**Product**
A high-lift scissor pallet truck, pushed by hand and pumped by foot. It takes a skid or open-bottomed pallet from the floor to bench height.

**Who needs it**
Small workshops, print rooms and packing benches without a forklift. Staff there bend and lift by hand today.

**What it must do**
- Carry 500 kg, centred on the forks, at any height.
- Stand level with benches 750 mm high.
- Enter skids with an opening 560 mm wide and 90 mm high.
- Give at least 850 mm of usable fork length.
- Hold its height when pumping stops.
- Lower from a control within reach of the handle. Lowering stops when the control is let go, and stays under 0.2 m/s at full load.

**The user**
- One person, on smooth indoor floors.
- Foot force 390 N at most; full lift in 60 strokes or fewer.
- Push handle 800 to 1,050 mm above the floor, able to take a 400 N shove.
- The truck must stay put while it is pumped.

**Limits**
- Mass 95 kg at most.
- Packed height 400 mm at most for pallet freight; the customer finishes it with hand tools.
- Dozens of lifts a day without daily greasing.
- Wear parts in common standard sizes.

**Business**
- 1,500 a year.
- Middle of the market: cost matters, but a truck that sinks or leaks costs us more.
- The maker is a sheet-metal and welding shop with a small machine shop. There is no money for castings or large press tools; small moulds are acceptable.

# The design

**What the brief fixes**

The load is 500 kg × 9.81 = 4,900 N. The forks go from under 90 mm to 750 mm. I set the lowered height at 80 mm, so the travel is 670 mm.

**1. Everything nests inside the fork's depth**

Stacking deck, arms and legs would give 20 mm of floor clearance + 50 + 45 + 4 = 119 mm, which misses the opening. So legs and arms lie side by side under each 140 mm fork: inner arm at 150 mm from the centre line, outer arm at 190 mm, leg at 232.5 mm. The forks measure 530 mm across. Front wheels of 70 mm fit under the deck.

**2. The jack lifts the heel, not the arms**

Lowered, the arms rise only 6 mm over their 820 mm length. A cylinder pushing the rollers along would need 4,900 × 820 / 6 = 670 kN. An upright jack at the fork heel sees the same force at every height, and the scissors only keep the forks level.

**3. Chains double the travel**

A ram lifting the heel directly needs a 670 mm stroke, so its body alone would stand over 700 mm high when lowered, and the raised ram would pass the handle. With a chain over a sprocket on each side, the stroke is 335 mm and the raised hood tops out near 880 mm, below the handle. The price is twice the force, 9.8 kN.

**4. Ram and plunger are settled together**

- A 30 mm ram (707 mm²) needs 9,800 / 707 = 13.9 MPa for the load alone. Fork weight and friction should bring it to about 15.4 MPa.
- The 16 mm plunger (201 mm²) moves 21.9 mm. That lifts the forks 2 × 201 × 21.9 / 707 = 12.5 mm a stroke, so about 54 strokes.
- The pedal's ratio is 360 / 32 = 11.25. The foot force is about (201 × 15.4 + 350 N of spring) / 11.25 = 306 N, plus seal friction.
- With this plunger, a 25 mm ram would raise the foot force to about 427 N, and a 35 mm ram would take 74 strokes. Both miss.

The extended ram, taken as a free-standing strut 358 mm long, buckles at about 160 kN. A bronze collar at its foot and the bronze gland guide it over 56 mm at full stroke.

**5. Holding, overload and lowering**

The outlet ball and a closed needle trap the oil under the ram. The relief ball sits between pump and outlet ball, so it limits pumping to 185 bar and cannot drop a raised load.

The release needle backs out through 120° at most, and a torsion spring closes it. A 0.7 mm orifice limits the speed: 0.385 mm² × about 128 m/s / 707 mm² × 2 = 0.14 m/s at the forks. The knob stands about 680 mm above the floor, at the end of a leaning rod.

**6. Arms, pins and rollers**

The centred load acts 565 mm ahead of the chain line. Each of the four arms bends under 4,900 × 0.565 / 4 = 0.69 kN·m at its middle, at every height. The 45 × 25 × 4 box, taken with its 30 mm bore open, sees about 180 MPa against 355 for S355. Solid bars of that outline would add 13 kg and break the mass limit.

Raised, each roller carries 3.0 kN against a 14 kN rating. Pivots turn in PTFE-lined bushes and the track rollers are sealed, so they need no grease. A 30 mm torque tube ties the inner arms together. It stays 1 mm behind the heel's front face when lowered, so a pallet goes fully home.

**7. Frame and wheels**

Each leg is a 50 × 45 × 7 channel, open inward as the roller's track. With the forks raised, the load alone bends the leg with 1.61 kN × 0.534 m = 0.86 kN·m, or 67 MPa. Box-shaped posts carry the rear arms over two braked 150 mm casters. The load's centre lies between the front axle and the casters.

**8. Packing**

The handle sits in two sockets, each held by one screw. The jack stands on the cross member and on two lugs welded to its front, is held by one bolt, and tips forward on a hinge. With handle, release rod and pedal bar off, the pedal's cheeks are the highest point, at 323 mm.

**Making**

- Forks and hood: laser-cut and bent or rolled; lugs and plates: laser-cut, with working bores reamed.
- Legs, arms, beam and cross member: sawn from bought sections. The legs' 50 × 45 × 7 channel is not a common stock size: a mill must offer it, or the leg be redrawn as a weldment of flat bar, before release.
- Jack base: milled from steel bar, since a casting is ruled out. Drillings are straight, and their ends in the sides are plugged or covered by the release block.
- Pressure tube: honed. Ram and plunger: ground and hard-chromed.
- Pins, gland, sprockets and spindle: turned.
- Knob: a small mould. Load wheels: to be bought in a stock size.
- Other weldments: powder-coated with working faces masked. Pins: zinc-plated.
- Bought: casters, 6204 bearings, track rollers, 08B-1 chain, lined bushes, a 22 mm rubber grip cut to length for the pedal, seals, balls, circlips and screws.

**Assembly**

1. Weld the lugs to the cross member and ream the pivot lugs in line, before the legs close off access.
2. Finish the weldments and coat them.
3. Fit wheels and casters. Feed the outer arms' rollers into the legs, then pin the inner arms.
4. Lower the forks over the upper rollers and pin the heel.
5. Build the jack. Coin each ball seat with one blow, and bed the needle at 5 N·m before hooking its spring.
6. Hinge and bolt the jack to the frame. Fit and level the chains, then fit the hood.
7. Fit release rod, collar, knob and handle.
8. Bleed the jack, set the relief valve, and test lifting, holding and lowering under load.

**Check against the brief**

| Target | Verdict |
|---|---|
| 500 kg | Forks, arms and legs have margin by hand calculation; post backs and fork tracks have still to be worked out, then all tested |
| 750 mm bench | Met, 750 mm |
| Skid opening 560 × 90 mm | Met, 530 × 80 mm |
| Fork length 850 mm | Met, 960 mm ahead of the heel beam |
| Holds height | To be tested for leakage |
| Lowering control | Spring-closed and within reach, about 240 mm from the handle's bar; action to be tested |
| Lowering under 0.2 m/s | About 0.14 m/s, to be tested |
| Foot force 390 N | About 316 N with friction, to be tested |
| 60 strokes | About 54 by displacement; valve and seal losses must stay under a tenth, to be tested |
| Handle height | Met, 927 mm to its top |
| 400 N shove | Met: 200 N × 614 mm / 1,008 mm³ = 122 MPa at the socket's mouth, against 235 |
| Stays put | Two caster brakes; grip to be tested |
| 95 kg | Met, 82.9 kg |
| Packed height 400 mm | Met at 323 mm, with handle, release rod and pedal bar off; the customer refits them and bolts the jack down with spanners and hex keys |
| No daily greasing | Met at pivots and rollers; the chains still need occasional oil |
| Standard wear parts | Missed at the load wheels, whose tyres are our own mouldings. Bought wheels in a stock size must replace them; which wheel fits under the deck has to be worked out, and may change the clevises. Met for bearings, rollers, chains, bushes and the pedal's grip; seal sizes are yet to be matched to a supplier's list |
| Cost | Not costed; parts and labour at 1,500 a year must be priced before release |

**Weak spots**

- Empty forks also take about 54 strokes, because the pump has one plunger. They take an estimated 30 to 40 s to come down.
- The pedal does not fold. For packing its bar comes off the cheeks, which hold it with two M8 bolts; each carries 390 × 295 / 35 = 3.3 kN at most. The cheeks stay pinned and keep the plunger down. With the whole pedal off, 350 N of spring could throw the plunger out, so a catch for servicing must be designed.
- The forks' inner flanges are cut to 22 mm over the torque tube. Alone, I estimate, they would see about 310 MPa there, against 355, when the load lies evenly on the decks. At the usual 1.25 times the rated load they would yield, at 310 × 1.25 = 388 MPa. So a 4 mm strap is welded inside each flange, from the heel to 58 mm past the notch. Counted with a sixth of the deck, the flange's section modulus rises from about 450 to 800 mm³, which leaves 310 × 450 / 800 = 174 MPa, or 218 at 1.25 times the load. The notch has an 18 mm corner radius; the proof load must confirm it, along with the post backs and fork tracks.
- The filler's vent faces down when the jack is tipped, so the truck ships with a blind 8 mm bung in the filler. The vented one travels in the box, and the customer swaps them once the jack is upright; the pump starves if the reservoir cannot breathe.

The model below does not yet have the bought load wheels, and they hold up its release. It also lacks the blind shipping bung and the plunger's catch.

design.py (build123d, millimetres) builds the pieces and their assembly, and ends with product, the parts list, where each made piece names the folder of its shop programs. Its other words: bodies: what moves as one, the first standing still; joins: how the copies of a body hold; joints: a tree, each at 0 in the pose drawn; holds_by: the pair that keeps a setting, or hand, or load; stops: copies that meet at the end of a range; loops: pins that close a linkage; couples: gears, screws, belts and cables; followers: pushed along until they touch; rolls: how it runs on the floor; springs: their two ends; cables: drawn only; order: each copy with the way it comes from, and how far; show: about six seconds of the product at work; along: threaded on before the wire is fixed; in_place: wound, tied or threaded where it sits; carries: the load of its use; yearly: how many are made in a year; spec: the ratings, loads, sizes and flows of such a product. Part 1 of 3:

FILE: design.py
"""High-lift scissor pallet truck, foot-pumped, 500 kg.

Sizes are in the truck's own frame: x along the forks, y to its left. The assembly stands a quarter turn from it.
"""
from math import acos, asin, atan2, cos, degrees, hypot, pi, radians, sin, sqrt, tan

from build123d import *


SIDES = (-1, 1)
RATED, RELIEF_BAR = 4900, 185  # newtons on the forks; the relief valve's setting
PLAY, FLOAT, TIGHT = 0.1, 0.5, 0.03  # a pin in its eye; between faces that swing past each other; a press fit
OVERSIZE = 0.05  # of a wrapped bush, as sold
M5_HOLE, M6_HOLE, BOLT_HOLE = 5.5, 6.6, 9
SHEET, PLATE, LUG, HEAVY = 4, 6, 8, 12
CLIP = {12: (11.5, 1.1, 1, 1.7), 15: (14.3, 1.1, 1, 2.2), 16: (15.2, 1.1, 1, 2.2), 20: (19, 1.3, 1.2, 2.6), 28: (26.6, 1.6, 1.5, 3.2)}  # DIN 471: groove, its width, ring's thickness and depth
DRILL_CONE = tan(radians(31))

# Base frame
LEG_Y, LEG_Z, LEG_W, LEG_H, LEG_END = 232.5, 20, 45, 50, 1040
LEG_T = 7  # a channel, open inward as the rollers' track
LEG_TOP = LEG_Z + LEG_H
CROSS_W, CROSS_T = 70, 5  # wall
POST_H, POST_HEAD, POST_FOOT = 170, 58, 100
POST_TOP = LEG_TOP + POST_H
REAR_ARM, REAR_ARM_T, BOSS_X, BOSS_D, BOSS_H = 40, 3, -145, 42, 55
STEM_D, STEM_L = 16, 30  # M16 caster stem
SOCKET_X, SOCKET_D, SOCKET_T, SOCKET_H = -70, 33.7, 3.2, 60
NUT_D, NUT_H, KEY_HOLE, WASHER_T = 22, 12, 18, 1.6  # welded M8 plugs for handle and jack
HANDLE_D, HANDLE_T, HANDLE_R, HANDLE_RISE, HANDLE_SLANT, HANDLE_LEAN = 26.9, 2.3, 60, 490, 210, 29
CLEVIS_W, AXLE_X = 90, 1100
CLEVIS_Y = LEG_Y + (LEG_W - CLEVIS_W) / 2
WHEEL_D, WHEEL_W, HUB_D, SHIM = 70, 74, 58, 1.5  # load wheels
BORE_6204, OUT_6204, WIDE_6204 = 20, 47, 14  # their ball bearings
CASTER_D, CASTER_W, CASTER_TRAIL, ROCKER_SWING = 150, 32, 28, 40
CASTER_H = POST_TOP - BOSS_H

# Forks and scissors
LOW, HIGH, HEIGHT = 80, 750, 670  # top of the forks: lowered, raised, as drawn
HEEL_X, BEAM_W, BEAM_H, CAP_T = 122, 60, 40, 3
FORK_Y, FORK_W, FORK_L, FORK_H = 195, 140, 1020, 46
NOSE_L, NOSE_IN, NOSE_H = 80, 22, 30
BEAM_L = 2 * (FORK_Y + FORK_W / 2 - CAP_T)
ARM_L, ARM_H, ARM_W, ARM_T, ARM_END, EYE_R = 820, 45, 25, 4, 45, 18
INNER_Y, OUTER_Y, PIN_D, BUSH_D = 150, 190, 20, 30
BUSH_IN, BUSH_OUT = (OUTER_Y - INNER_Y - FLOAT) / 2, ARM_W / 2 + 1
ARM_EYE_R, EYE_D, PIVOT_BUSH_L, CENTRE_BUSH_L = 20, 23, 10, 30  # wrapped bushes 20 x 23 (ISO 3547) in the arms' eyes
ROLLER_D, ROLLER_W, ROLLER_BORE, ROLLER_WASHER = 35, 19, 15, 27  # needle track roller NATR 15
STUB_D, LEG_STUB, FORK_STUB = 28, 34, 9
TRACK_X, TRACK_L, TRACK_W, TRACK_T = 520, 440, 12, 8  # under the fork deck, between the two arms
TIE_D, TIE_T, TIE_AT, TIE_DROP = 30, 3, 64, 5  # it lies low on the arms and behind the heel's face, clear of the pallet
NOTCH_L, NOTCH_RUN, NOTCH_H, NOTCH_R = 54, 16, 22, 18  # the forks' inner flanges pass over the tie
STRAP_LAP = 20  # past the notch, at full depth, of the straps that double these flanges
PIVOT_X, PIVOT_Z, HEEL_DROP = 102, LEG_Z + LEG_T + ROLLER_D / 2, SHEET + TRACK_T + ROLLER_D / 2
EAR_Y = (HEAVY + LUG) / 2 + FLOAT
RISE = HEIGHT - HEEL_DROP - PIVOT_Z
SPAN, ARM_ANGLE = sqrt(ARM_L**2 - RISE**2), degrees(asin(RISE / ARM_L))

# Jack, about the ram's axis and from the underside of its base
JACK_X, BASE_REAR, BASE_FRONT, BASE_W, BASE_T = 62, -98, 37, 120, 25
BOLT_AT = (-30, -45)
SEAT_BOLT = (BOLT_AT[1], CROSS_W / 2 - JACK_X - BOLT_AT[0])  # the same place, on the cross member
TANK_D, TANK_T, TANK_TOP, TANK_SEAT = 65, 2.5, 356, 2  # the reservoir surrounds the pressure tube
TUBE_D, TUBE_T, WELL, SUMP_D, SUMP = 42, 3, 8, 38, 19  # a honed tube; the ram's foot sinks into the sump
FILLER_D, FILLER_Z, VENT_D = 8, 324, 1  # 0.43 l of oil up to the filler, of which the raised jack takes 0.37
WELL_D, TANK_SEAT_D = TUBE_D + 0.2, TANK_D + 0.4
RAM_D, STROKE = 30, (HIGH - LOW) / 2
COLLAR_D, COLLAR_H, COLLAR_FLOOR, COLLAR_LAND, SLEEVE_D = TUBE_D - 2 * TUBE_T - 0.15, 28, 8, 12, 33.5
FLUTES, FLUTE_D, FLUTE_R = 4, 6, 20  # oil passes the collar here
COLLAR_Z = BASE_T - SUMP + 1
GLAND_Z, GLAND_M, GLAND_L, GLAND_D, GLAND_FLANGE = COLLAR_Z + COLLAR_H + STROKE, 45, 26, 56, 10
CAP_Z, CAP_SEAT, GLAND_PITCH, SPANNER_R, SPANNER_HOLE = GLAND_Z - 28, 20, 1.5, 23.5, (4, 3.5)
BLEED_Z, BLEED_R, BLEED_SPOT = GLAND_Z - 3, 29, 10  # M5, at the top of the oil
RAM_TAP, BLOCK_TAP = (26, 21), (16, 13)  # depth drilled and tapped
RAM_CUP, RAM_WIPER, CUP_Z, CAP_RING = (RAM_D, 38, 6), (RAM_D, 38, 5), 5, (47, 2.5)  # seals: rod, groove, height
WIPER_LIP = 2  # the rim that holds a wiper in
HEAD_D, HEAD_L, HEAD_FLAT, SHAFT_D = 45, 80, 17, 28
RAM_Z = COLLAR_Z + COLLAR_FLOOR + (HEIGHT - LOW) / 2
RAM_L = COLLAR_H - COLLAR_FLOOR + STROKE + GLAND_L + GLAND_FLANGE + 6
HEAD_Z = LEG_TOP + RAM_Z + RAM_L + HEAD_FLAT  # above the floor
HINGE_X, HINGE_Z, HINGE_D, HINGE_OD, HINGE_L, HINGE_HOLE = 43, 55, 16, 28, 50, 17.5
JACK_LUG_Y = (HINGE_L + LUG) / 2 + FLOAT
WAY_Z, WAY_D, PORT_D, PORT_R, GALLERY_Y, SPILL_Y = 9, 5, 4, 27.5, 30, 20  # oil ways
VALVE_D, VALVE_DEPTH, BALL_D, SPOT_D, SPOT = 9, 39, 7, 15, 0.5  # plugs seal on spot faces (DIN 3852)
RELIEF_SEAT, RELIEF_DEPTH, RELIEF_TAP, RELIEF_BACK, RELIEF_SCREW_L, RELIEF_STEM = 3, 49, 22, 18, 8, 22
PLUG_M, PLUG_L, PLUG_TAP, PLUG_STEM, STEM_TIP, GASKET = 10, 9, 11, 32, 4.6, 1  # M10 x 1
PLUG_D, PLUG_HEAD, PLUG_KEY, PLUG_SOCKET = 14, 4, 5, 3.5
CHECK_SPRING, RELIEF_SPRING = (6, 0.4), (8.5, 1.6)  # outside, wire

# Chains (ISO 606 08B-1) and hood
PITCH, CHAIN_ROLLER, CHAIN_PIN, CHAIN_GAP, CHAIN_W, CHAIN_Y = 12.7, 8.51, 4.5, 11.4, 14.6, 62
TEETH, TOOTH_W, SPROCKET_D, SPROCKET_W, SPROCKET_HUB, SPROCKET_BORE = 17, 7, 74, 25, 42, 32
CHAIN_R = PITCH / 2 / sin(pi / TEETH)
CHAIN_INNER, CHAIN_CRANK, CHAIN_EYE, CHAIN_LINKS = 7.75, (6.1, 7.6), 5.8, 57  # anchor and lug end short of the offset link's crank
CHAIN_LUG_Z, ANCHOR_Z, ANCHOR_REAR, ANCHOR_W, ANCHOR_EYE, ANCHOR_HOLE = 26, 146, -56, 154, 80, 5
ANCHOR_PIN_Z = 2 * HEAD_Z - HEIGHT - CHAIN_LUG_Z - (CHAIN_LINKS - TEETH / 2) * PITCH - LEG_TOP
ANCHOR_TAIL = ANCHOR_Z + ANCHOR_EYE - ANCHOR_PIN_Z
HOOD_T, HOOD_R, HOOD_W, HOOD_REAR, HOOD_FRONT = 1.5, 32, 168, 60, 25
HOOD_BAR, HOOD_BAR_L, HOOD_SCREW, HOOD_TAP = 20, 70, 25, (15, 12)
HOOD_IN = HEAD_D / 2 + HOOD_BAR

# Pump and pedal
PEDAL_X, CRANK, PEDAL_L, PEDAL_UP, PEDAL_D, PEDAL_T, PEDAL_ROOT = -44, 32, 360, 20, 22, 4, 50
CHEEK_H, CHEEK_L, PEDAL_PIN = 24, 105, 12
PEDAL_BOLTS, PEDAL_HOLE = (65, 100), 8.4  # M8, measured from the pedal's pin; the bar comes off for packing
PUSHER_D, PUSHER_W, PEDAL_EYE = 26, 20, 14  # the roller on the plunger; it and the cheeks take wrapped bushes 12 x 14
PEG_L, TREAD_D, TREAD_L, TREAD_END, TREAD_BORE = 90, 28, 76, 3, PEDAL_D - 1
CHEEK_Y = (PEDAL_D + LUG) / 2
PEDAL_LUG_Y = CHEEK_Y + (LUG + PLATE) / 2 + FLOAT
PEDAL_Z = ANCHOR_Z - CHEEK_H / 2 / cos(radians(PEDAL_UP)) - (PEDAL_X - ANCHOR_REAR) * tan(radians(PEDAL_UP))  # up against the anchor plate
PUMP_X, PLUNGER_D, BARREL_D, BARREL_H, FOOT_D, FOOT_H = -75, 16, 26, 58, 36, 5
SPIGOT_D, SPIGOT_H, BARREL_RELIEF = 22, 3, 14  # the bore is relieved beside the weld
PUMP_CUP, PUMP_WIPER, PUMP_CUP_Z = (PLUNGER_D, 22, 4), (PLUNGER_D, 22, 4), 42
PUMP_STROKE = 2 * CRANK * sin(radians(PEDAL_UP))
PLUNGER_Z = BASE_T - SPIGOT_H + PUMP_STROKE
PLUNGER_L = PEDAL_Z + PUMP_STROKE / 2 - PUSHER_D / 2 - PLUNGER_Z
CLIP_Z, SPRING_D, SPRING_WIRE, SPRING_CAP_T, SPRING_CAP_L = PLUNGER_L - 7.5, 34, 3.5, 4, 11
SPRING_L = PLUNGER_Z + CLIP_Z - SPRING_CAP_T - BASE_T - FOOT_H

# Release, along its rod and from the pressure port
ROD_Y, ROD_LEAN, ROD_D, ROD_TOP, ROD_THREAD, GUIDE_Z = -86, 14.5, 12, 616, 34, 212
BLOCK_W, BLOCK_D, BLOCK_H, BLOCK_FOOT, SEAT_Z, RETURN_Z = 40, 40, 40, 8, 5, 10
BLOCK_SCREWS, PORT_RING, SPINDLE_RING = [(-13, 4), (13, 4)], (5.5, 1.5), (5, 1.5)
ROD_Z, ROD_SOCKET, TIP_D, ROD_SLOT = 46, 41, 8, 4.2
CROSS_PIN, CROSS_PIN_L, CROSS_PIN_Z = 4, 24, 80
NEEDLE_SEAT, NEEDLE_ANGLE, SPINDLE_PITCH, RELEASE_TURN = 2.5, 90, 1, 120  # M10 x 1
STOP_SCREW, STOP_TAP, STOP_W, TANG_HOLE, TANG_HOLES = 14, (15, 12), 30, 3, 6
COIL_R, COIL_WIRE, COIL_PITCH, COILS, TANG_BEND, TANGS, COIL_PRELOAD = 8.5, 1.8, 2, 14, 2.5, (3.5, 7), 130  # the return spring
ROD_COLLAR, ROD_COLLAR_GAP = (22, 12), 1  # DIN 705 A 12, under the guide arm
ROD_SCREW, ROD_SCREW_L, STOP_PIN, STOP_PIN_L, STOP_PIN_R = 6, 10, 6, 16, 15  # fully open, the collar's screw meets a pin in the guide arm
COLLAR_TURN = 180 - degrees(asin((ROD_SCREW + STOP_PIN) / 2 / STOP_PIN_R)) - RELEASE_TURN
JET_D, JET_L, JET_BORE, JET_SEAT = 5, 4, 0.7, 4.2  # the orifice and its seat
KNOB_D, KNOB_H, KNOB_HEAD, KNOB_HUB, KNOB_WALL, KNOB_GRIP = 46, 36, 20, 19, 3, 24
KNOB_STEP_D, KNOB_STEP_H = 33, 7
KNOB_CORE, KNOB_TAP = 10.2, KNOB_GRIP + 3  # M12


def lean(x, z):
    """A point of the release block, in the jack's x and z."""
    p = (Rot(0, -ROD_LEAN, 0) * Pos(x, 0, z)).position
    return p.X, WAY_Z + p.Z


def seated(hole, depth):
    """How far a ball's centre lies under the spot face when it shuts a hole in the flat floor of its bore."""
    return depth - sqrt(BALL_D**2 - hole**2) / 2


def valve_spring(spring, start, ball):
    """A valve's spring, from its plug to its ball."""
    outside, wire = spring
    return ring(outside, outside - 2 * wire, 0, ball - sqrt(BALL_D**2 - (outside - 2 * wire) ** 2) / 2 - start)


def turned(*profile):
    """A piece revolved about z from its (diameter, z) corners."""
    with BuildPart() as p:
        with BuildSketch(Plane.XZ):
            Polygon(*[(d / 2, z) for d, z in profile], align=None)
        revolve(axis=Axis.Z)
    return p.part


def ring(outside, bore, start, end, edge=0):
    with BuildPart() as p:
        with BuildSketch(Plane.XY.offset(start)):
            Circle(outside / 2)
            Circle(bore / 2, mode=Mode.SUBTRACT)
        extrude(amount=end - start)
        if edge:
            chamfer(p.edges().filter_by(GeomType.CIRCLE).group_by(SortBy.RADIUS)[-1], edge)
    return p.part


def drilled(d, depth):
    """The room of a drilled hole from z = 0 down, with its point."""
    return turned((0, 0), (d, 0), (d, -depth), (0, -depth - d / 2 * DRILL_CONE))


def box_section(w, h, wall, length):
    """A hollow section, centred, along x."""
    with BuildPart() as p:
        with BuildSketch(Plane.YZ):
            RectangleRounded(w, h, 1.5 * wall)
            RectangleRounded(w - 2 * wall, h - 2 * wall, wall / 2, mode=Mode.SUBTRACT)
        extrude(amount=length / 2, both=True)
    return p.part


def eye_plate(t, radius, hole, *corners):
    """A flat lug: a round eye at the origin, run out by tangents to the first and last of its corners."""
    def tangent(corner, way):
        a = atan2(corner[1], corner[0]) + way * acos(radius / hypot(*corner))
        return radius * cos(a), radius * sin(a)

    with BuildPart() as p:
        with BuildSketch():
            Circle(radius)
            Polygon((0, 0), tangent(corners[0], -1), *corners, tangent(corners[-1], 1), align=None)
            Circle(hole / 2, mode=Mode.SUBTRACT)
        extrude(amount=t / 2, both=True)
    return p.part


def bent_strip(line, t, radius, width):
    """A strip bent along its middle line in x and z."""
    with BuildPart() as p:
        with BuildSketch(Plane.XZ):
            with BuildLine():
                FilletPolyline(*line, radius=radius + t / 2)
            trace(line_width=t)
        extrude(amount=width / 2, both=True)
    return p.part


def clip_end(d, shaft, z):
    """The corners of a shaft's end from its circlip groove at z outward."""
    groove, w = CLIP[d][:2]
    return [(shaft, z), (groove, z), (groove, z + w), (shaft, z + w), (shaft, z + w + 1.5), (shaft - 1, z + w + 2), (0, z + w + 2)]


def seal_grooves(bore, cup, wiper, cup_z, top):
    """The corners of a bore from its mouth down, past the grooves of a wiper and a U-cup."""
    lip, rim = (wiper[0] + wiper[1]) / 2, top - WIPER_LIP
    return [(lip, top), (lip, rim), (wiper[1], rim), (wiper[1], rim - wiper[2]), (bore, rim - wiper[2]),
            (bore, cup_z + cup[2] + FLOAT), (cup[1], cup_z + cup[2] + FLOAT), (cup[1], cup_z)]


def pin(d, grip, play=PLAY):
    end = clip_end(d, d - play, (grip + FLOAT) / 2)
    return turned(*[(dia, -z) for dia, z in reversed(end)], *end)


# ---- Base frame
def make_leg():
    with BuildPart() as p:
        with BuildSketch(Plane.YZ):
            Rectangle(LEG_W, LEG_H)
            with Locations((-LEG_T, 0)):
                Rectangle(LEG_W, LEG_H - 2 * LEG_T, mode=Mode.SUBTRACT)
        extrude(amount=(LEG_END - SHEET) / 2, both=True)
    return p.part


def make_cross_member():
    with BuildPart() as p:
        add(box_section(CROSS_W, LEG_H, CROSS_T, 2 * LEG_Y - LEG_W))
        with Locations((*SEAT_BOLT, LEG_H / 2)):
            Hole(NUT_D / 2, CROSS_T)
    return p.part


def make_nut_plug():  # M8; its chamfers take a weld that is dressed flush
    return ring(NUT_D, 8, 0, NUT_H, 2.5)


def make_post_side():
    with BuildPart() as p:
        with BuildSketch() as s:
            Polygon((SHEET, 0), (POST_FOOT, 0), (POST_HEAD, POST_H), (SHEET, POST_H), align=None)
            fillet(s.vertices().group_by(Axis.Y)[-1].sort_by(Axis.X)[-1], 2 * SHEET)
        extrude(amount=SHEET / 2, both=True)
    return p.part


def make_post_back():
    with BuildPart() as p:
        Box(POST_H + LEG_H, LEG_W, SHEET)
    return p.part


POST_LEAN = atan2(POST_FOOT - POST_HEAD, POST_H)
POST_LINE = [(SHEET, POST_H - SHEET / 2)] + [(POST_FOOT - SHEET / 2 / cos(POST_LEAN) - z * tan(POST_LEAN), z) for z in (POST_H - SHEET / 2, SHEET / 2 * sin(POST_LEAN))]


def make_post_front():
    return bent_strip(POST_LINE, SHEET, SHEET, LEG_W - 2 * SHEET)


REAR_ARM_L = -BOSS_X - 9


def make_caster_arm():
    with BuildPart() as p:
        add(box_section(REAR_ARM, REAR_ARM, REAR_ARM_T, REAR_ARM_L))
        with Locations((BOSS_X + REAR_ARM_L / 2, 0)):
            Cylinder(BOSS_D / 2, REAR_ARM, mode=Mode.SUBTRACT)
        for side, d in zip(SIDES, (KEY_HOLE, BOLT_HOLE)):  # the handle's screw goes in from below
            with Locations((SOCKET_X + REAR_ARM_L / 2, 0, side * REAR_ARM / 2)):
                Hole(d / 2, REAR_ARM_T)
    return p.part


def make_caster_boss():
    deep = STEM_L + 6
    return turned((STEM_D, 0), (BOSS_D - 2, 0), (BOSS_D, 1), (BOSS_D, BOSS_H), (28, BOSS_H + 1), (26, BOSS_H + 4), (0, BOSS_H + 4),
                  (0, deep + 6 + 7 * DRILL_CONE), (14, deep + 6), (14, deep), (STEM_D, deep))


def make_handle_socket():
    return ring(SOCKET_D, SOCKET_D - 2 * SOCKET_T, 0, SOCKET_H)


def make_handle():
    knee = Vector(0, 0, HANDLE_RISE)
    top = knee + Vector(0, 0, HANDLE_SLANT).rotate(Axis.Y, -HANDLE_LEAN)
    y = Vector(0, LEG_Y, 0)
    with BuildPart() as p:
        with BuildLine():
            FilletPolyline(-y, knee - y, top - y, top + y, knee + y, y, radius=HANDLE_R)
        with BuildSketch(Plane(origin=-y)):
            Circle(HANDLE_D / 2)
            Circle(HANDLE_D / 2 - HANDLE_T, mode=Mode.SUBTRACT)
        sweep()
    return p.part


def make_clevis_plate():
    with BuildPart() as p:
        Box(CLEVIS_W, LEG_H, PLATE)
    return p.part


def make_clevis_cheek():
    back, top, foot = LEG_END + PLATE - AXLE_X, LEG_TOP - WHEEL_D / 2, LEG_Z - WHEEL_D / 2
    return eye_plate(PLATE, EYE_R, BORE_6204, (LEG_END + LEG_H - AXLE_X + 4, top), (back, top), (back, foot))


def make_pivot_lug():
    return eye_plate(LUG, EYE_R, PIN_D, (CROSS_W - PIVOT_X, EYE_R + 1), (CROSS_W - PIVOT_X, 1 - EYE_R))


def make_jack_lug():  # its shoulder seats the jack's base; the hinge shaft floats in its eye until the jack is tipped
    gap, back, nose = BASE_FRONT + 1 - HINGE_X, CROSS_W - JACK_X - HINGE_X, HINGE_OD / 2
    foot = LEG_Z + 7 - LEG_TOP - HINGE_Z
    return eye_plate(LUG, nose, HINGE_HOLE, (gap, -24), (gap, -HINGE_Z), (back, -HINGE_Z), (back, foot), (0, foot), (nose, foot + 20))


HUB_FACE = [(HUB_D, WHEEL_W / 2), (HUB_D, 13), (HUB_D - 3, 13), (HUB_D - 3, 7), (HUB_D, 7)]  # a groove keys the tyre


def make_wheel_hub():
    end, seat = WHEEL_W / 2, WHEEL_W / 2 - WIDE_6204
    bore = OUT_6204 - 0.02  # N7 for the 6204
    half = [(41, seat), (bore, seat), (bore, end - 0.5), (OUT_6204 + 1, end), *HUB_FACE]
    return turned(*half, *[(d, -z) for d, z in reversed(half)])


def make_tyre():
    end = WHEEL_W / 2
    half = [(WHEEL_D - 1.2, end - 2), (WHEEL_D - 3.5, end), *HUB_FACE]
    return turned((WHEEL_D, 0), *half, *[(d, -z) for d, z in reversed(half)])


def make_front_axle():
    return pin(BORE_6204, CLEVIS_W, 0.02)


# ---- Scissors
def make_arm_tube():
    with BuildPart() as p:
        add(box_section(ARM_H, ARM_W, ARM_T, ARM_L - 2 * ARM_END))
        Hole(BUSH_D / 2)
    return p.part


def make_arm_lug():
    tang, end = ARM_H / 2 - ARM_T - 0.2, ARM_END + 25
    half = [(ARM_END, ARM_H / 2), (ARM_END, tang), (end, tang)]
    return eye_plate(HEAVY, ARM_EYE_R, EYE_D, *[(x, -y) for x, y in half], *reversed(half))


def make_arm_bush():
    return ring(BUSH_D - PLAY, EYE_D, -BUSH_IN, BUSH_OUT, 0.5)


def make_arm_tie():  # a torque tube that keeps the two scissors in step
    return ring(TIE_D, TIE_D - 2 * TIE_T, ARM_W / 2 - INNER_Y, INNER_Y - ARM_W / 2)

def stub(shoulder):
    shaft, seat, face = EYE_D - PLAY, ROLLER_BORE - 0.02, HEAVY / 2
    return turned((0, -face), (shaft - 3, -face), (shaft, 1.5 - face), (shaft, face), (STUB_D, face), (STUB_D, shoulder), (seat, shoulder),
                  *clip_end(ROLLER_BORE, seat, shoulder + ROLLER_W + 2 * PLAY))


def make_leg_stub():
    return stub(LEG_STUB)


def make_fork_stub():
    return stub(FORK_STUB)


PIVOT_GRIP, CENTRE_GRIP = 2 * EAR_Y + LUG, OUTER_Y - INNER_Y + 2 * BUSH_OUT


def make_pivot_pin():
    return pin(PIN_D, PIVOT_GRIP)


def make_centre_pin():
    return pin(PIN_D, CENTRE_GRIP)

# ---- Forks
def fork_edges(side):
    """The deck's edges that are folded down: start, end, and the flange's depth along it."""
    w, tip = side * (FORK_W / 2 - 2 * SHEET), FORK_L - 2 * SHEET
    corners = [Vector(c) for c in ((0, w), (tip, w), (tip, side * NOSE_IN - w), (tip - NOSE_L, -w), (0, -w))]
    notch = tip - NOSE_L - NOTCH_L
    depths = [[(0, FORK_H), (tip - NOSE_L, FORK_H), (tip, NOSE_H)], [(0, NOSE_H), (2 * abs(w) - NOSE_IN, NOSE_H)],
              [(0, NOSE_H), (hypot(NOSE_L, NOSE_IN) - 2, FORK_H)], [(2, FORK_H), (notch - NOTCH_RUN, FORK_H), (notch, NOTCH_H), (tip - NOSE_L, NOTCH_H)]]
    return list(zip(corners, corners[1:], depths))


def fork(side):
    edges = fork_edges(side)
    with BuildPart() as p:
        with BuildSketch():
            Polygon([a for a, _, _ in edges] + [edges[-1][1]], align=None)
        extrude(amount=SHEET, dir=(0, 0, -1))
        for a, b, depth in edges:
            along = (b - a).normalized()
            out = along.rotate(Axis.Z, 90 * side)
            first, last = depth[0][0], depth[-1][0]
            with BuildSketch(Plane(a + out * SHEET, x_dir=along, z_dir=along.cross(Vector(0, 0, 1)))) as s:
                Polygon((last, -2 * SHEET), (first, -2 * SHEET), *[(u, -h) for u, h in depth], align=None)
                if depth[-1][1] == NOTCH_H:
                    fillet(s.vertices().sort_by(Axis.X)[-3], NOTCH_R)
            extrude(amount=SHEET, dir=out)
            with BuildSketch(Plane(a + along * first + Vector(0, 0, -2 * SHEET), x_dir=out, z_dir=along * side)):
                Circle(2 * SHEET)
                Circle(SHEET, mode=Mode.SUBTRACT)
                Rectangle(2 * SHEET, 2 * SHEET, align=Align.MIN, mode=Mode.INTERSECT)
            extrude(amount=last - first, dir=along)
    return p.part


def make_right_fork():
    return fork(-1)


def make_left_fork():
    return fork(1)


def make_fork_track():
    with BuildPart() as p:
        Box(TRACK_L, TRACK_W, TRACK_T)
    return p.part


def make_fork_strap():  # it doubles the inner flange at its notch, and runs out at a slant
    full = NOTCH_L + NOTCH_RUN
    end = full + STRAP_LAP
    with BuildPart() as p:
        with BuildSketch() as s:
            Polygon((0, -2 * SHEET), (0, -NOTCH_H), (NOTCH_L, -NOTCH_H), (full, -FORK_H), (end, -FORK_H), (end + FORK_H - 2 * SHEET, -2 * SHEET), align=None)
            fillet(s.vertices().sort_by(Axis.X)[2], NOTCH_R)
        extrude(amount=SHEET / 2, both=True)
    return p.part


def make_heel_beam():
    return box_section(BEAM_W, BEAM_H, SHEET, BEAM_L)


def make_beam_cap():
    with BuildPart() as p:
        with BuildSketch():
            RectangleRounded(BEAM_W, BEAM_H, 1.5 * SHEET)
        extrude(amount=CAP_T / 2, both=True)
    return p.part


def make_heel_plate():
    with BuildPart() as p:
        with BuildSketch() as s:
            with Locations((0, -EYE_R)):
                Rectangle(2 * (HEEL_X - PIVOT_X), EYE_R + HEEL_DROP + BEAM_H - 3, align=(Align.CENTER, Align.MIN))
            fillet(s.vertices().group_by(Axis.Y)[0], 8)
            Circle(PIN_D / 2, mode=Mode.SUBTRACT)
        extrude(amount=LUG / 2, both=True)
    return p.part


def make_chain_lug():
    reach = HEEL_X - JACK_X - CHAIN_R
    return eye_plate(LUG, CHAIN_EYE, CHAIN_PIN, (reach, -19), (reach, CHAIN_EYE))


# ---- Jack
RETURN_AT, SPILL_X = lean(0, RETURN_Z), -sqrt(PORT_R**2 - SPILL_Y**2)
REAR_SPOT, SIDE_SPOT = BASE_REAR + SPOT, BASE_W / 2 - SPOT
VALVES = [  # spot face (x, y, z), direction, depth, depth of thread
    ((REAR_SPOT, 0, WAY_Z), (1, 0, 0), VALVE_DEPTH, PLUG_TAP),  # inlet, from the reservoir to the pump
    ((PUMP_X, -SIDE_SPOT, WAY_Z), (0, 1, 0), VALVE_DEPTH, PLUG_TAP),  # outlet, from the pump to the right gallery
    ((PUMP_X, SIDE_SPOT, WAY_Z), (0, -1, 0), RELIEF_DEPTH, RELIEF_TAP),  # relief, from the pump to the left gallery
    ((REAR_SPOT, -GALLERY_Y, WAY_Z), (1, 0, 0), -REAR_SPOT, PLUG_TAP),  # right gallery, to the ram
    ((REAR_SPOT, SPILL_Y, WAY_Z), (1, 0, 0), SPILL_X - REAR_SPOT, PLUG_TAP)]  # left gallery, from beside the relief ball to the reservoir
SEATS = [(WAY_D, -REAR_SPOT - PORT_R), (WAY_D, SIDE_SPOT), (RELIEF_SEAT, SIDE_SPOT)]  # of the three valves: diameter, depth
CHECK_AT, CHECK_BACK, RELIEF_AT = seated(WAY_D, VALVE_DEPTH), PLUG_L - GASKET, seated(RELIEF_SEAT, RELIEF_DEPTH)
SIDE_WAYS = [  # mouth (x, y, z), direction, diameter, depth
    ((0, -BASE_W / 2, WAY_Z), (0, 1, 0), PORT_D, (BASE_W - SUMP_D) / 2 + 2),  # release valve, gallery and ram
    ((RETURN_AT[0], -BASE_W / 2, RETURN_AT[1]), (0, 1, 0), PORT_D, BASE_W / 2 - PORT_R),  # release valve to reservoir
]
TOP_WAYS = [(PUMP_X, 0, WAY_Z), (-PORT_R, 0, WAY_Z), (SPILL_X, SPILL_Y, WAY_Z), (RETURN_AT[0], -PORT_R, RETURN_AT[1])]  # x, y, the level that it reaches
BLOCK_TAPS = [(x, -BASE_W / 2, z) for x, z in (lean(*at) for at in BLOCK_SCREWS)]


def mouth(at, way):
    """A place on a face, with z pointing out of the hole."""
    return Plane(origin=at, z_dir=-Vector(way)).location


def make_jack_base():
    with BuildPart() as p:
        with Locations((BASE_REAR, 0)):
            Box(BASE_FRONT - BASE_REAR, BASE_W, BASE_T, align=(Align.MIN, Align.CENTER, Align.MIN))
        with Locations((0, 0, BASE_T)):
            Hole(TANK_SEAT_D / 2, TANK_SEAT)
            Hole(WELL_D / 2, WELL)
            Hole(SUMP_D / 2, SUMP)
        with Locations((PUMP_X, 0, BASE_T)):
            Hole(SPIGOT_D / 2, SPIGOT_H)
        with Locations(BOLT_AT):
            Hole(BOLT_HOLE / 2)
        for x, y, z in TOP_WAYS:
            add(Pos(x, y, BASE_T) * drilled(PORT_D, BASE_T - z), mode=Mode.SUBTRACT)
        for at, way, d, depth in SIDE_WAYS:
            add(mouth(at, way) * drilled(d, depth), mode=Mode.SUBTRACT)
        for at, way, depth, tap in VALVES:
            with Locations(mouth(at, way)):
                Cylinder(SPOT_D / 2, SPOT, align=(Align.CENTER, Align.CENTER, Align.MIN), mode=Mode.SUBTRACT)
                Cylinder(VALVE_D / 2, depth, align=(Align.CENTER, Align.CENTER, Align.MAX), mode=Mode.SUBTRACT)
                Cylinder(PLUG_M / 2, tap, align=(Align.CENTER, Align.CENTER, Align.MAX), mode=Mode.SUBTRACT)
        for (at, way, *_), seat in zip(VALVES, SEATS):
            add(mouth(at, way) * drilled(*seat), mode=Mode.SUBTRACT)
        for at in BLOCK_TAPS:
            add(mouth(at, (0, 1, 0)) * drilled(4.2, BLOCK_TAP[0]), mode=Mode.SUBTRACT)
            with Locations(mouth(at, (0, 1, 0))):
                Hole(2.5, BLOCK_TAP[1])  # M5
    return p.part


def keyed(top, *profile):
    """A turned piece with a hexagon socket in its top."""
    with BuildPart() as p:
        add(turned(*profile))
        add(Pos(0, 0, top) * drilled(PLUG_KEY, 5), mode=Mode.SUBTRACT)
        with BuildSketch(Plane.XY.offset(top)):
            RegularPolygon(PLUG_KEY / 2, 6, major_radius=False)
        extrude(amount=-PLUG_SOCKET, mode=Mode.SUBTRACT)
    return p.part


def make_valve_plug():  # its stem guides the spring and limits the ball's lift
    return keyed(PLUG_HEAD, (0, -PLUG_STEM), (STEM_TIP, -PLUG_STEM), (STEM_TIP, -PLUG_L), (PLUG_M - 1.4, -PLUG_L), (PLUG_M, 0.7 - PLUG_L), (PLUG_M, -2),
                 (PLUG_M - 1.4, -2), (PLUG_M - 1.4, 0), (PLUG_D, 0), (PLUG_D, PLUG_HEAD - 0.5), (PLUG_D - 1, PLUG_HEAD), (0, PLUG_HEAD))


def make_relief_screw():  # set on the load test, 29 bar a turn, and shut in by a plug
    top = RELIEF_SCREW_L
    return keyed(top, (0, -RELIEF_STEM), (STEM_TIP, -RELIEF_STEM), (STEM_TIP, 0), (PLUG_M - 1.4, 0), (PLUG_M, 0.7), (PLUG_M, top - 0.7), (PLUG_M - 1.4, top), (0, top))


def make_check_spring():
    return valve_spring(CHECK_SPRING, CHECK_BACK, CHECK_AT)


def make_relief_spring():
    return valve_spring(RELIEF_SPRING, RELIEF_BACK, RELIEF_AT)


def make_pressure_tube():
    return ring(TUBE_D, TUBE_D - 2 * TUBE_T, BASE_T - WELL, CAP_Z + CAP_SEAT)


def make_reservoir():
    with BuildPart() as p:
        add(ring(TANK_D, TANK_D - 2 * TANK_T, BASE_T - TANK_SEAT, TANK_TOP))
        with BuildSketch(Plane.YZ), Locations((0, FILLER_Z)):
            Circle(FILLER_D / 2)
        extrude(amount=TANK_D, mode=Mode.SUBTRACT)
    return p.part


CAP_H = GLAND_Z + GLAND_L - CAP_Z


def make_cylinder_cap():  # both seams lie on its skirt, well below the thread
    outside, ring_d, ring_z = TANK_D - 2 * TANK_T - 0.3, CAP_RING[0] + 2 * CAP_RING[1] + 0.2, CAP_H - 0.8 * CAP_RING[1]
    neck, ledge, foot = GLAND_M + 0.5, CAP_SEAT + 2, GLAND_Z - CAP_Z
    with BuildPart() as p:
        add(turned((WELL_D, 0), (outside - 2, 0), (outside, 1), (outside, CAP_H - 1), (outside - 2, CAP_H), (ring_d, CAP_H), (ring_d, ring_z),
                   (GLAND_M, ring_z), (GLAND_M, foot), (neck, foot), (neck, ledge), (SUMP_D, ledge), (SUMP_D, CAP_SEAT), (WELL_D, CAP_SEAT)))
        with Locations(mouth((BLEED_R, 0, BLEED_Z - CAP_Z), (-1, 0, 0))):
            Cylinder(BLEED_SPOT / 2, 2, align=(Align.CENTER, Align.CENTER, Align.MIN), mode=Mode.SUBTRACT)
            Cylinder(2.5, BLEED_R - SUMP_D / 2, align=(Align.CENTER, Align.CENTER, Align.MAX), mode=Mode.SUBTRACT)  # M5
    return p.part


def make_gland():  # M45 x 1.5; it guides the ram between a U-cup and a wiper
    lip, top, neck = RAM_D + 1, GLAND_L + GLAND_FLANGE, GLAND_M - 2
    with BuildPart() as p:
        add(turned((lip, 0), (neck, 0), (GLAND_M, 1), (GLAND_M, GLAND_L - 3), (neck, GLAND_L - 3), (neck, GLAND_L), (GLAND_D, GLAND_L),
                   (GLAND_D, top - 1), (GLAND_D - 2, top), *seal_grooves(RAM_D + 0.08, RAM_CUP, RAM_WIPER, CUP_Z, top), (lip, CUP_Z)))
        for side in SIDES:
            add(Pos(0, side * SPANNER_R, top) * drilled(*SPANNER_HOLE), mode=Mode.SUBTRACT)  # for a pin spanner
    return p.part


def make_ram():
    drill, tap = RAM_TAP  # M10
    return turned((10, 0), (RAM_D - 0.8, 0), (RAM_D, 1.5), (RAM_D, RAM_L), (0, RAM_L), (0, drill + 8.5 / 2 * DRILL_CONE), (8.5, drill), (8.5, tap), (10, tap))


def make_ram_collar():  # its land guides the ram's foot in the tube; its sleeve meets the gland and keeps the two guides apart
    socket = RAM_D + 0.05
    with BuildPart() as p:
        add(turned((22.4, 0), (COLLAR_D - 2, 0), (COLLAR_D, 1), (COLLAR_D, COLLAR_LAND), (SLEEVE_D, COLLAR_LAND + 1), (SLEEVE_D, COLLAR_H),
                   (socket, COLLAR_H), (socket, COLLAR_FLOOR), (11, COLLAR_FLOOR), (11, 5.7)))
        with PolarLocations(FLUTE_R, FLUTES):
            Hole(FLUTE_D / 2)
    return p.part


def make_ram_head():
    with BuildPart() as p:
        add(ring(HEAD_D, SHAFT_D, -HEAD_L / 2, HEAD_L / 2, 1))
        split(bisect_by=Plane.XZ.offset(HEAD_FLAT), keep=Keep.BOTTOM)
    return p.part


def make_hinge_tube():  # the jack tips forward on it for shipping
    with BuildPart() as p:
        add(ring(HINGE_OD, HINGE_D, -HINGE_L / 2, HINGE_L / 2, 0.5))
        with Locations((-HINGE_X, 0)):
            Cylinder(TANK_D / 2, HINGE_OD, rotation=(90, 0, 0), mode=Mode.SUBTRACT)
    return p.part


HINGE_GRIP = 2 * JACK_LUG_Y + LUG


def make_hinge_shaft():
    return pin(HINGE_D, HINGE_GRIP)


def make_anchor_plate():
    w = ANCHOR_W / 2
    with BuildPart() as p:
        add(eye_plate(HEAVY, TANK_D / 2 + HEAVY, TANK_D + 0.4, (-20, w), (ANCHOR_REAR, w), (ANCHOR_REAR, -w), (-20, -w)))
        with Locations(*[(-CHAIN_R, side * CHAIN_Y) for side in SIDES]):
            Hole(5.5)
    return p.part


# ---- Chain drive and hood
SHAFT_GRIP = 2 * CHAIN_Y + TOOTH_W


def make_sprocket_shaft():
    return pin(SHAFT_D, SHAFT_GRIP, 0.05)


SEAT_R, FLANK = CHAIN_ROLLER / 2 + 0.1, 25  # a roller's seat, and the lean of its flanks


def make_sprocket():
    t = TOOTH_W / 2
    x, y = CHAIN_R - SEAT_R * sin(radians(FLANK)), SEAT_R * cos(radians(FLANK))
    with BuildPart() as p:
        add(turned((SPROCKET_BORE, t), (SPROCKET_D - 8, t), (SPROCKET_D, t - 1), (SPROCKET_D, 1 - t), (SPROCKET_D - 8, -t), (SPROCKET_HUB, -t),
                   (SPROCKET_HUB, t - SPROCKET_W), (SPROCKET_BORE, t - SPROCKET_W)))
        with BuildSketch() as gap:
            with Locations((CHAIN_R, 0)):
                Circle(SEAT_R)
            Polygon((x, -y), (x + 5, -y - 5 * tan(radians(FLANK))), (x + 5, y + 5 * tan(radians(FLANK))), (x, y), align=None)
        extrude([Rot(0, 0, 360 * k / TEETH) * gap.face() for k in range(TEETH)], amount=t, both=True, mode=Mode.SUBTRACT)
    return p.part


def make_chain_anchor():
    top = ANCHOR_EYE + CHAIN_EYE
    with BuildPart() as p:
        add(turned((0, 0), (8, 0), (10, 1), (10, ANCHOR_EYE - 8), (11, ANCHOR_EYE - 7), (11, top - 1), (9, top), (0, top)))  # M10
        with Locations((0, 0, ANCHOR_EYE)):
            Cylinder(ANCHOR_HOLE / 2, 12, rotation=(90, 0, 0), mode=Mode.SUBTRACT)
    return p.part


HOOD_MID = HOOD_IN + HOOD_T / 2
HOOD_LINE = [(-HOOD_MID, -HOOD_REAR), (-HOOD_MID, HOOD_MID), (HOOD_MID, HOOD_MID), (HOOD_MID, -HOOD_FRONT)]


def make_hood():
    with BuildPart() as p:
        add(bent_strip(HOOD_LINE, HOOD_T, HOOD_R, HOOD_W))
        with Locations(*[(0, side * HOOD_SCREW, HOOD_MID) for side in SIDES]):
            Hole(M6_HOLE / 2)
    return p.part


def make_hood_end():
    out = HOOD_IN + HOOD_T
    with BuildPart() as p:
        with BuildSketch() as s:
            Polygon((-out, -HOOD_REAR), (-25, -HOOD_REAR), (5, -HOOD_FRONT), (out, -HOOD_FRONT), (out, out), (-out, out), align=None)
            fillet(s.vertices().group_by(Axis.Y)[-1], HOOD_R + HOOD_T)
        extrude(amount=HOOD_T / 2, both=True)
    return p.part


def make_hood_bar():
    with BuildPart() as p:
        Box(HOOD_BAR, HOOD_BAR_L, HOOD_BAR, align=(Align.CENTER, Align.CENTER, Align.MAX))
        with Locations(*[(0, side * HOOD_SCREW) for side in SIDES]):
            add(drilled(5, HOOD_TAP[0]), mode=Mode.SUBTRACT)
            Hole(3, HOOD_TAP[1])  # M6
    return p.part


# ---- Pump and pedal
def make_pump_barrel():
    spigot, relief = SPIGOT_D - PLAY, PLUNGER_D + 1
    return turned((relief, -SPIGOT_H), (spigot, -SPIGOT_H), (spigot, 0), (FOOT_D, 0), (FOOT_D, FOOT_H), (BARREL_D, FOOT_H),
                  (BARREL_D, BARREL_H - 1), (BARREL_D - 2, BARREL_H), *seal_grooves(PLUNGER_D, PUMP_CUP, PUMP_WIPER, PUMP_CUP_Z, BARREL_H),
                  (PLUNGER_D, PUMP_CUP_Z), (PLUNGER_D, BARREL_RELIEF), (relief, BARREL_RELIEF))


def make_plunger():
    d = PLUNGER_D - 0.08
    return turned((0, 0), (d - 1.5, 0), (d, 2.5), (d, CLIP_Z), (12, CLIP_Z), (12, CLIP_Z + 1.35), (d, CLIP_Z + 1.35),  # DIN 6799 12
                  (d, PLUNGER_L - 0.5), (d - 1, PLUNGER_L), (0, PLUNGER_L))


def make_spring_cap():
    return turned((PLUNGER_D, 0), (SPRING_D, 0), (SPRING_D + 1, -0.5), (SPRING_D + 1, -SPRING_CAP_T), (BARREL_D, -SPRING_CAP_T),
                  (BARREL_D, 1 - SPRING_CAP_L), (BARREL_D - 2, -SPRING_CAP_L), (PLUNGER_D, -SPRING_CAP_L))


def make_pump_spring():
    return ring(SPRING_D, SPRING_D - 2 * SPRING_WIRE, 0, SPRING_L)


def make_pedal_lug():
    reach, up = PEDAL_X - ANCHOR_REAR, ANCHOR_Z - PEDAL_Z
    return eye_plate(PLATE, reach - 1, PEDAL_PIN, (reach, up), (-reach, up))


def make_pedal_cheek():
    with BuildPart() as p:
        with BuildSketch():
            with Locations((-CHEEK_L / 2, 0)):
                SlotCenterToCenter(CHEEK_L, CHEEK_H)
            Circle(PEDAL_EYE / 2, mode=Mode.SUBTRACT)
            with Locations((-CRANK, 0)):
                Circle(PEDAL_PIN / 2, mode=Mode.SUBTRACT)
            with Locations(*[(-x, 0) for x in PEDAL_BOLTS]):
                Circle(PEDAL_HOLE / 2, mode=Mode.SUBTRACT)
        extrude(amount=LUG / 2, both=True)
    return p.part


def mitred_tube(length):
    with BuildPart() as p:
        add(ring(PEDAL_D, PEDAL_D - 2 * PEDAL_T, -PEDAL_D, length))
        split(bisect_by=Plane((0, 0, 0), z_dir=(-1, 0, 1)))
    return p.part


def make_pedal_bar():
    with BuildPart() as p:
        add(mitred_tube(PEDAL_L - PEDAL_ROOT))
        with Locations(*[(0, 0, PEDAL_L - x) for x in PEDAL_BOLTS]):
            Cylinder(PEDAL_HOLE / 2, 2 * PEDAL_D, rotation=(0, 90, 0), mode=Mode.SUBTRACT)
    return p.part

def make_pedal_peg():
    return mitred_tube(PEG_L)


def make_tread():
    grooves = [c for z in (20, 40, 60) for c in ((TREAD_D, z - 1.5), (TREAD_D - 2, z - 0.5), (TREAD_D - 2, z + 0.5), (TREAD_D, z + 1.5))]
    bore, end = TREAD_BORE, TREAD_L + TREAD_END
    return turned((bore, 0), (TREAD_D, 0), *grooves, (TREAD_D, end - 1), (TREAD_D - 2, end), (0, end), (0, TREAD_L), (bore, TREAD_L))


def make_pedal_roller():
    return ring(PUSHER_D, PEDAL_EYE, -PUSHER_W / 2, PUSHER_W / 2, 0.5)


PEDAL_GRIP, PUSHER_GRIP = 2 * PEDAL_LUG_Y + PLATE, 2 * CHEEK_Y + LUG


def make_pedal_pin():
    return pin(PEDAL_PIN, PEDAL_GRIP, 0.08)


def make_roller_pin():
    return pin(PEDAL_PIN, PUSHER_GRIP, 0.05)


# ---- Release
BLOCK_FACE, BLOCK_BORE, BLOCK_THREAD, BLOCK_LEAD = -BASE_W / 2 - ROD_Y, 7.5, 17, 3  # the seal's bore is under the thread's core
BLOCK_FLOOR = SEAT_Z + (BLOCK_BORE - NEEDLE_SEAT) / 2 * DRILL_CONE
POCKET_D, POCKET_H = PORT_RING[0] + 2 * PORT_RING[1] + 0.2, 0.8 * PORT_RING[1]

def make_release_block():
    with BuildPart() as p:
        with BuildSketch(Plane.XZ.offset(-BLOCK_FACE)):
            x, drop = BLOCK_W / 2, BLOCK_W / 2 * tan(radians(ROD_LEAN))
            Polygon((-x, drop - BLOCK_FOOT), (x, -drop - BLOCK_FOOT), (x, BLOCK_H), (-x, BLOCK_H), align=None)
        extrude(amount=BLOCK_D)
        for d, z in ((10.5, BLOCK_H - BLOCK_LEAD), (10 - SPINDLE_PITCH, BLOCK_H - BLOCK_THREAD - 3), (BLOCK_BORE, BLOCK_FLOOR), (NEEDLE_SEAT, 0)):
            add(Pos(0, 0, BLOCK_H) * drilled(d, BLOCK_H - z), mode=Mode.SUBTRACT)
        with Locations((0, 0, BLOCK_H)):
            Hole(5, BLOCK_THREAD)  # M10
        for z in (0, RETURN_Z):
            add(mouth((0, BLOCK_FACE, z), (0, -1, 0)) * drilled(PORT_D, BLOCK_FACE), mode=Mode.SUBTRACT)
            with Locations(mouth((0, BLOCK_FACE, z), (0, -1, 0))):
                Hole(POCKET_D / 2, POCKET_H)
        with Locations(*[mouth((x, BLOCK_FACE, z), (0, -1, 0)) for x, z in BLOCK_SCREWS]):
            Hole(M5_HOLE / 2)
        add(mouth((0, BLOCK_FACE, 0), (0, -1, 0)) * drilled(JET_D, JET_SEAT), mode=Mode.SUBTRACT)
        with Locations(*[(side * STOP_SCREW, 0, BLOCK_H) for side in SIDES]):
            add(drilled(4.2, STOP_TAP[0]), mode=Mode.SUBTRACT)
            Hole(2.5, STOP_TAP[1])  # M5
    return p.part


def make_orifice():  # with the needle, it holds the rated load to 0.14 m/s on its way down
    return ring(JET_D - PLAY, JET_BORE, -JET_L, 0)


TANG_R, TANG_LEAD = hypot(COIL_R, TANG_BEND), degrees(atan2(TANG_BEND, COIL_R))
COIL_START = 90 + TANG_LEAD + degrees((TANG_HOLE - COIL_WIRE) / 2 / TANG_R)  # the lower tang bears on the side of its hole
COIL_SWEEP = 360 * COILS + 90 - TANG_LEAD + degrees(asin((CROSS_PIN + COIL_WIRE) / 2 / TANG_R)) - COIL_START  # the upper one on the cross pin
COIL_Z = BLOCK_H + SHEET + TANG_BEND


def make_stop_plate():  # it keeps the spindle in, and stays clear of its shoulder in use; the spring's preload is chosen by its ring of holes
    with BuildPart() as p:
        with BuildSketch():
            RectangleRounded(BLOCK_W + 4, STOP_W, 4)
            Circle((TIP_D + 0.4) / 2, mode=Mode.SUBTRACT)
            with Locations(*[(side * STOP_SCREW, 0) for side in SIDES]):
                Circle(M5_HOLE / 2, mode=Mode.SUBTRACT)
            with PolarLocations(TANG_R, TANG_HOLES, 90):
                Circle(TANG_HOLE / 2, mode=Mode.SUBTRACT)
        extrude(amount=SHEET)
    return p.part


def coil_end(end):
    """The tang at the coil's lower (0) or upper (1) end: where it leaves the coil, where its bend ends, and its tip."""
    turn, way = end * COIL_SWEEP, 2 * end - 1
    place = Rot(0, 0, COIL_START + turn) * Pos(COIL_R, 0, COIL_Z + COIL_PITCH * turn / 360)
    return [(place * Pos(0, way * y, way * z)).position for y, z in ((0, 0), (TANG_BEND, TANG_BEND), (TANG_BEND, TANG_BEND + TANGS[end]))]


def make_release_spring():
    ends = [coil_end(end) for end in (0, 1)]
    with BuildPart() as p:
        add(ring(2 * COIL_R + COIL_PITCH, 2 * COIL_R - COIL_PITCH, COIL_Z - COIL_PITCH / 2, ends[1][0].Z + COIL_PITCH / 2))
        for start, knee, tip in ends:
            with BuildLine():
                Line(tip, knee)
                TangentArc(knee, start, tangent=knee - tip)
            with BuildSketch(Plane(tip)):
                Circle(COIL_WIRE / 2)
            sweep()
    return p.part


SPINDLE_SEAL_Z, SPINDLE_THREAD = 16, (26, BLOCK_H - SPINDLE_PITCH)


def make_release_spindle():  # its needle shuts the seat
    z, pilot, groove, top = SPINDLE_SEAL_Z, BLOCK_BORE - PLAY, BLOCK_BORE - 1.6 * SPINDLE_RING[1], ROD_Z + ROD_SOCKET - 1
    foot, shoulder = SPINDLE_THREAD
    cone = [(d, SEAT_Z + (d - NEEDLE_SEAT) / 2 / tan(radians(NEEDLE_ANGLE / 2))) for d in (1.8, 6)]
    with BuildPart() as p:
        add(turned((0, cone[0][1]), *cone, (6, z - 4), (pilot, z - 3), (pilot, z - 1), (groove, z - 1), (groove, z + 1), (pilot, z + 1),
                   (pilot, foot), (9.4, foot), (10, foot + 0.3), (10, shoulder - 0.3), (9.4, shoulder), (TIP_D - PLAY, shoulder),
                   (TIP_D - PLAY, top - 0.5), (TIP_D - 1, top), (0, top)))
        with Locations((0, 0, CROSS_PIN_Z)):
            Cylinder((CROSS_PIN - TIGHT) / 2, ROD_D, rotation=(90, 0, 0), mode=Mode.SUBTRACT)
    return p.part


SLOT_TOP = CROSS_PIN_Z + (CROSS_PIN - ROD_SLOT) / 2


def make_release_rod():  # its slotted foot stands on the spindle's cross pin
    with BuildPart() as p:
        with BuildSketch(Plane.XY.offset(ROD_Z)):
            Circle(ROD_D / 2)  # M12 at the top
        extrude(amount=ROD_TOP - ROD_Z)
        add(mouth((0, 0, ROD_Z), (0, 0, 1)) * drilled(TIP_D, ROD_SOCKET), mode=Mode.SUBTRACT)
        with BuildSketch(Plane.XZ):
            SlotCenterPoint((0, ROD_Z), (0, SLOT_TOP), ROD_SLOT)
        extrude(amount=ROD_D, both=True, mode=Mode.SUBTRACT)
    return p.part


def make_guide_arm():  # reaches round the rear of the chain
    tank = -lean(0, GUIDE_Z)[0] / cos(radians(ROD_LEAN))
    with BuildPart() as p:
        add(eye_plate(SHEET, 11, ROD_D + 1, (7, 34), (tank - 10, 49), (tank - 10, -ROD_Y), (tank - TANK_D / 2 - 8, -ROD_Y), (-11, 30)))
        with Locations((tank - 1.3, -ROD_Y)):
            Hole(TANK_D / 2 + 0.3)
        with Locations((0, STOP_PIN_R)):
            Hole((STOP_PIN - TIGHT) / 2)
    return p.part


def make_knob():
    rim, under = KNOB_H - KNOB_HEAD, KNOB_H - KNOB_WALL
    with BuildPart() as p:
        with BuildSketch(Plane.XZ) as s:
            r, hub = KNOB_D / 2, KNOB_HUB / 2
            step, low = KNOB_STEP_D / 2, rim - KNOB_STEP_H
            Polygon((ROD_D / 2, 0), (hub - 0.4, 0), (hub + 0.2, under), (step - 2.4, under), (step - 2, low), (step - 0.4, low), (step, under),
                    (r - KNOB_WALL - 0.3, under), (r - KNOB_WALL, rim), (r, rim), (r - 0.35, KNOB_H), (0, KNOB_H),
                    (0, under), (KNOB_CORE / 2, under), (KNOB_CORE / 2, KNOB_TAP), (ROD_D / 2, KNOB_TAP), align=None)  # hollow underneath
            fillet(s.vertices().group_by(Axis.Y)[-1].sort_by(Axis.X)[-1], 6)
            fillet(s.vertices().filter_by_position(Axis.Y, under, under).sort_by(Axis.X)[-1], 2.5)
        revolve(axis=Axis.Z)
    return p.part


# ---- Bought parts
AXLE_DROP, LEG_GAP, CASTER_T = CASTER_H - CASTER_D / 2, CASTER_W + 8, 3
ROCKER_Y = LEG_GAP / 2 + CASTER_T + FLOAT


def make_caster_stem():
    with BuildPart() as p:
        add(turned((0, -22), (20, -22), (20, -14), (60, -14), (58, -8), (44, -5), (0, -5)))
        Cylinder(STEM_D / 2, STEM_L, align=(Align.CENTER, Align.CENTER, Align.MIN))
        with BuildSketch():
            RegularPolygon(15, 6, major_radius=False)
        extrude(amount=-5)
    return p.part


def make_caster_fork():
    x, z = -CASTER_TRAIL, -AXLE_DROP
    with BuildPart() as p:
        add(turned((20.1, -14), (66, -14), (68, -17), (68, -31), (0, -31), (0, -22.1), (20.1, -22.1)))
        with BuildSketch(Plane.XZ):
            with Locations((x, z)):
                Circle(14)
            Polygon((24, -27), (-62, -27), (-62, -72), (-44, -72), (x - 14, z), (x + 12, z - 7), (22, -58), align=None)
        extrude(amount=LEG_GAP / 2 + CASTER_T, both=True)
        with Locations((0, 0, -31)):
            Box(CASTER_D, LEG_GAP, CASTER_D, align=(Align.CENTER, Align.CENTER, Align.MAX), mode=Mode.SUBTRACT)
        out = ROCKER_Y + CASTER_T + 0.1
        with Locations(Pos(x, 0, z) * Rot(90, 0, 0)):
            add(turned((0, -out), (20, -out), (20, -LEG_GAP / 2), (12, -LEG_GAP / 2), (12, out), (24, out), (24, out + 5), (0, out + 5)))
            with Locations((0, 19, ROCKER_Y)):
                Cylinder(2.5, 2 * CASTER_T)
    return p.part


def make_caster_wheel():
    w, hub = CASTER_W / 2, LEG_GAP / 2 - 0.2
    half = [(12.1, hub), (30, hub), (34, 5), (108, 5), (114, w), (CASTER_D - 5, w), (CASTER_D, w - 3)]
    return turned(*half, *[(d, -z) for d, z in reversed(half)])


def make_caster_rocker():
    with BuildPart() as p:
        with BuildSketch():
            Circle(28)
            Polygon((-66, -28), (-30, -32), (10, -24), (68, 22), (34, 22), (-40, -14), align=None)
            Circle(6.05, mode=Mode.SUBTRACT)
            SlotArc(CenterArc((0, 0), 19, 90 - ROCKER_SWING, ROCKER_SWING), 5, mode=Mode.SUBTRACT)
        extrude(amount=CASTER_T)
        with Locations((51, 22), (-53, -24)):
            Box(34, CASTER_T, 22, align=(Align.CENTER, Align.CENTER, Align.MIN))
    return p.part
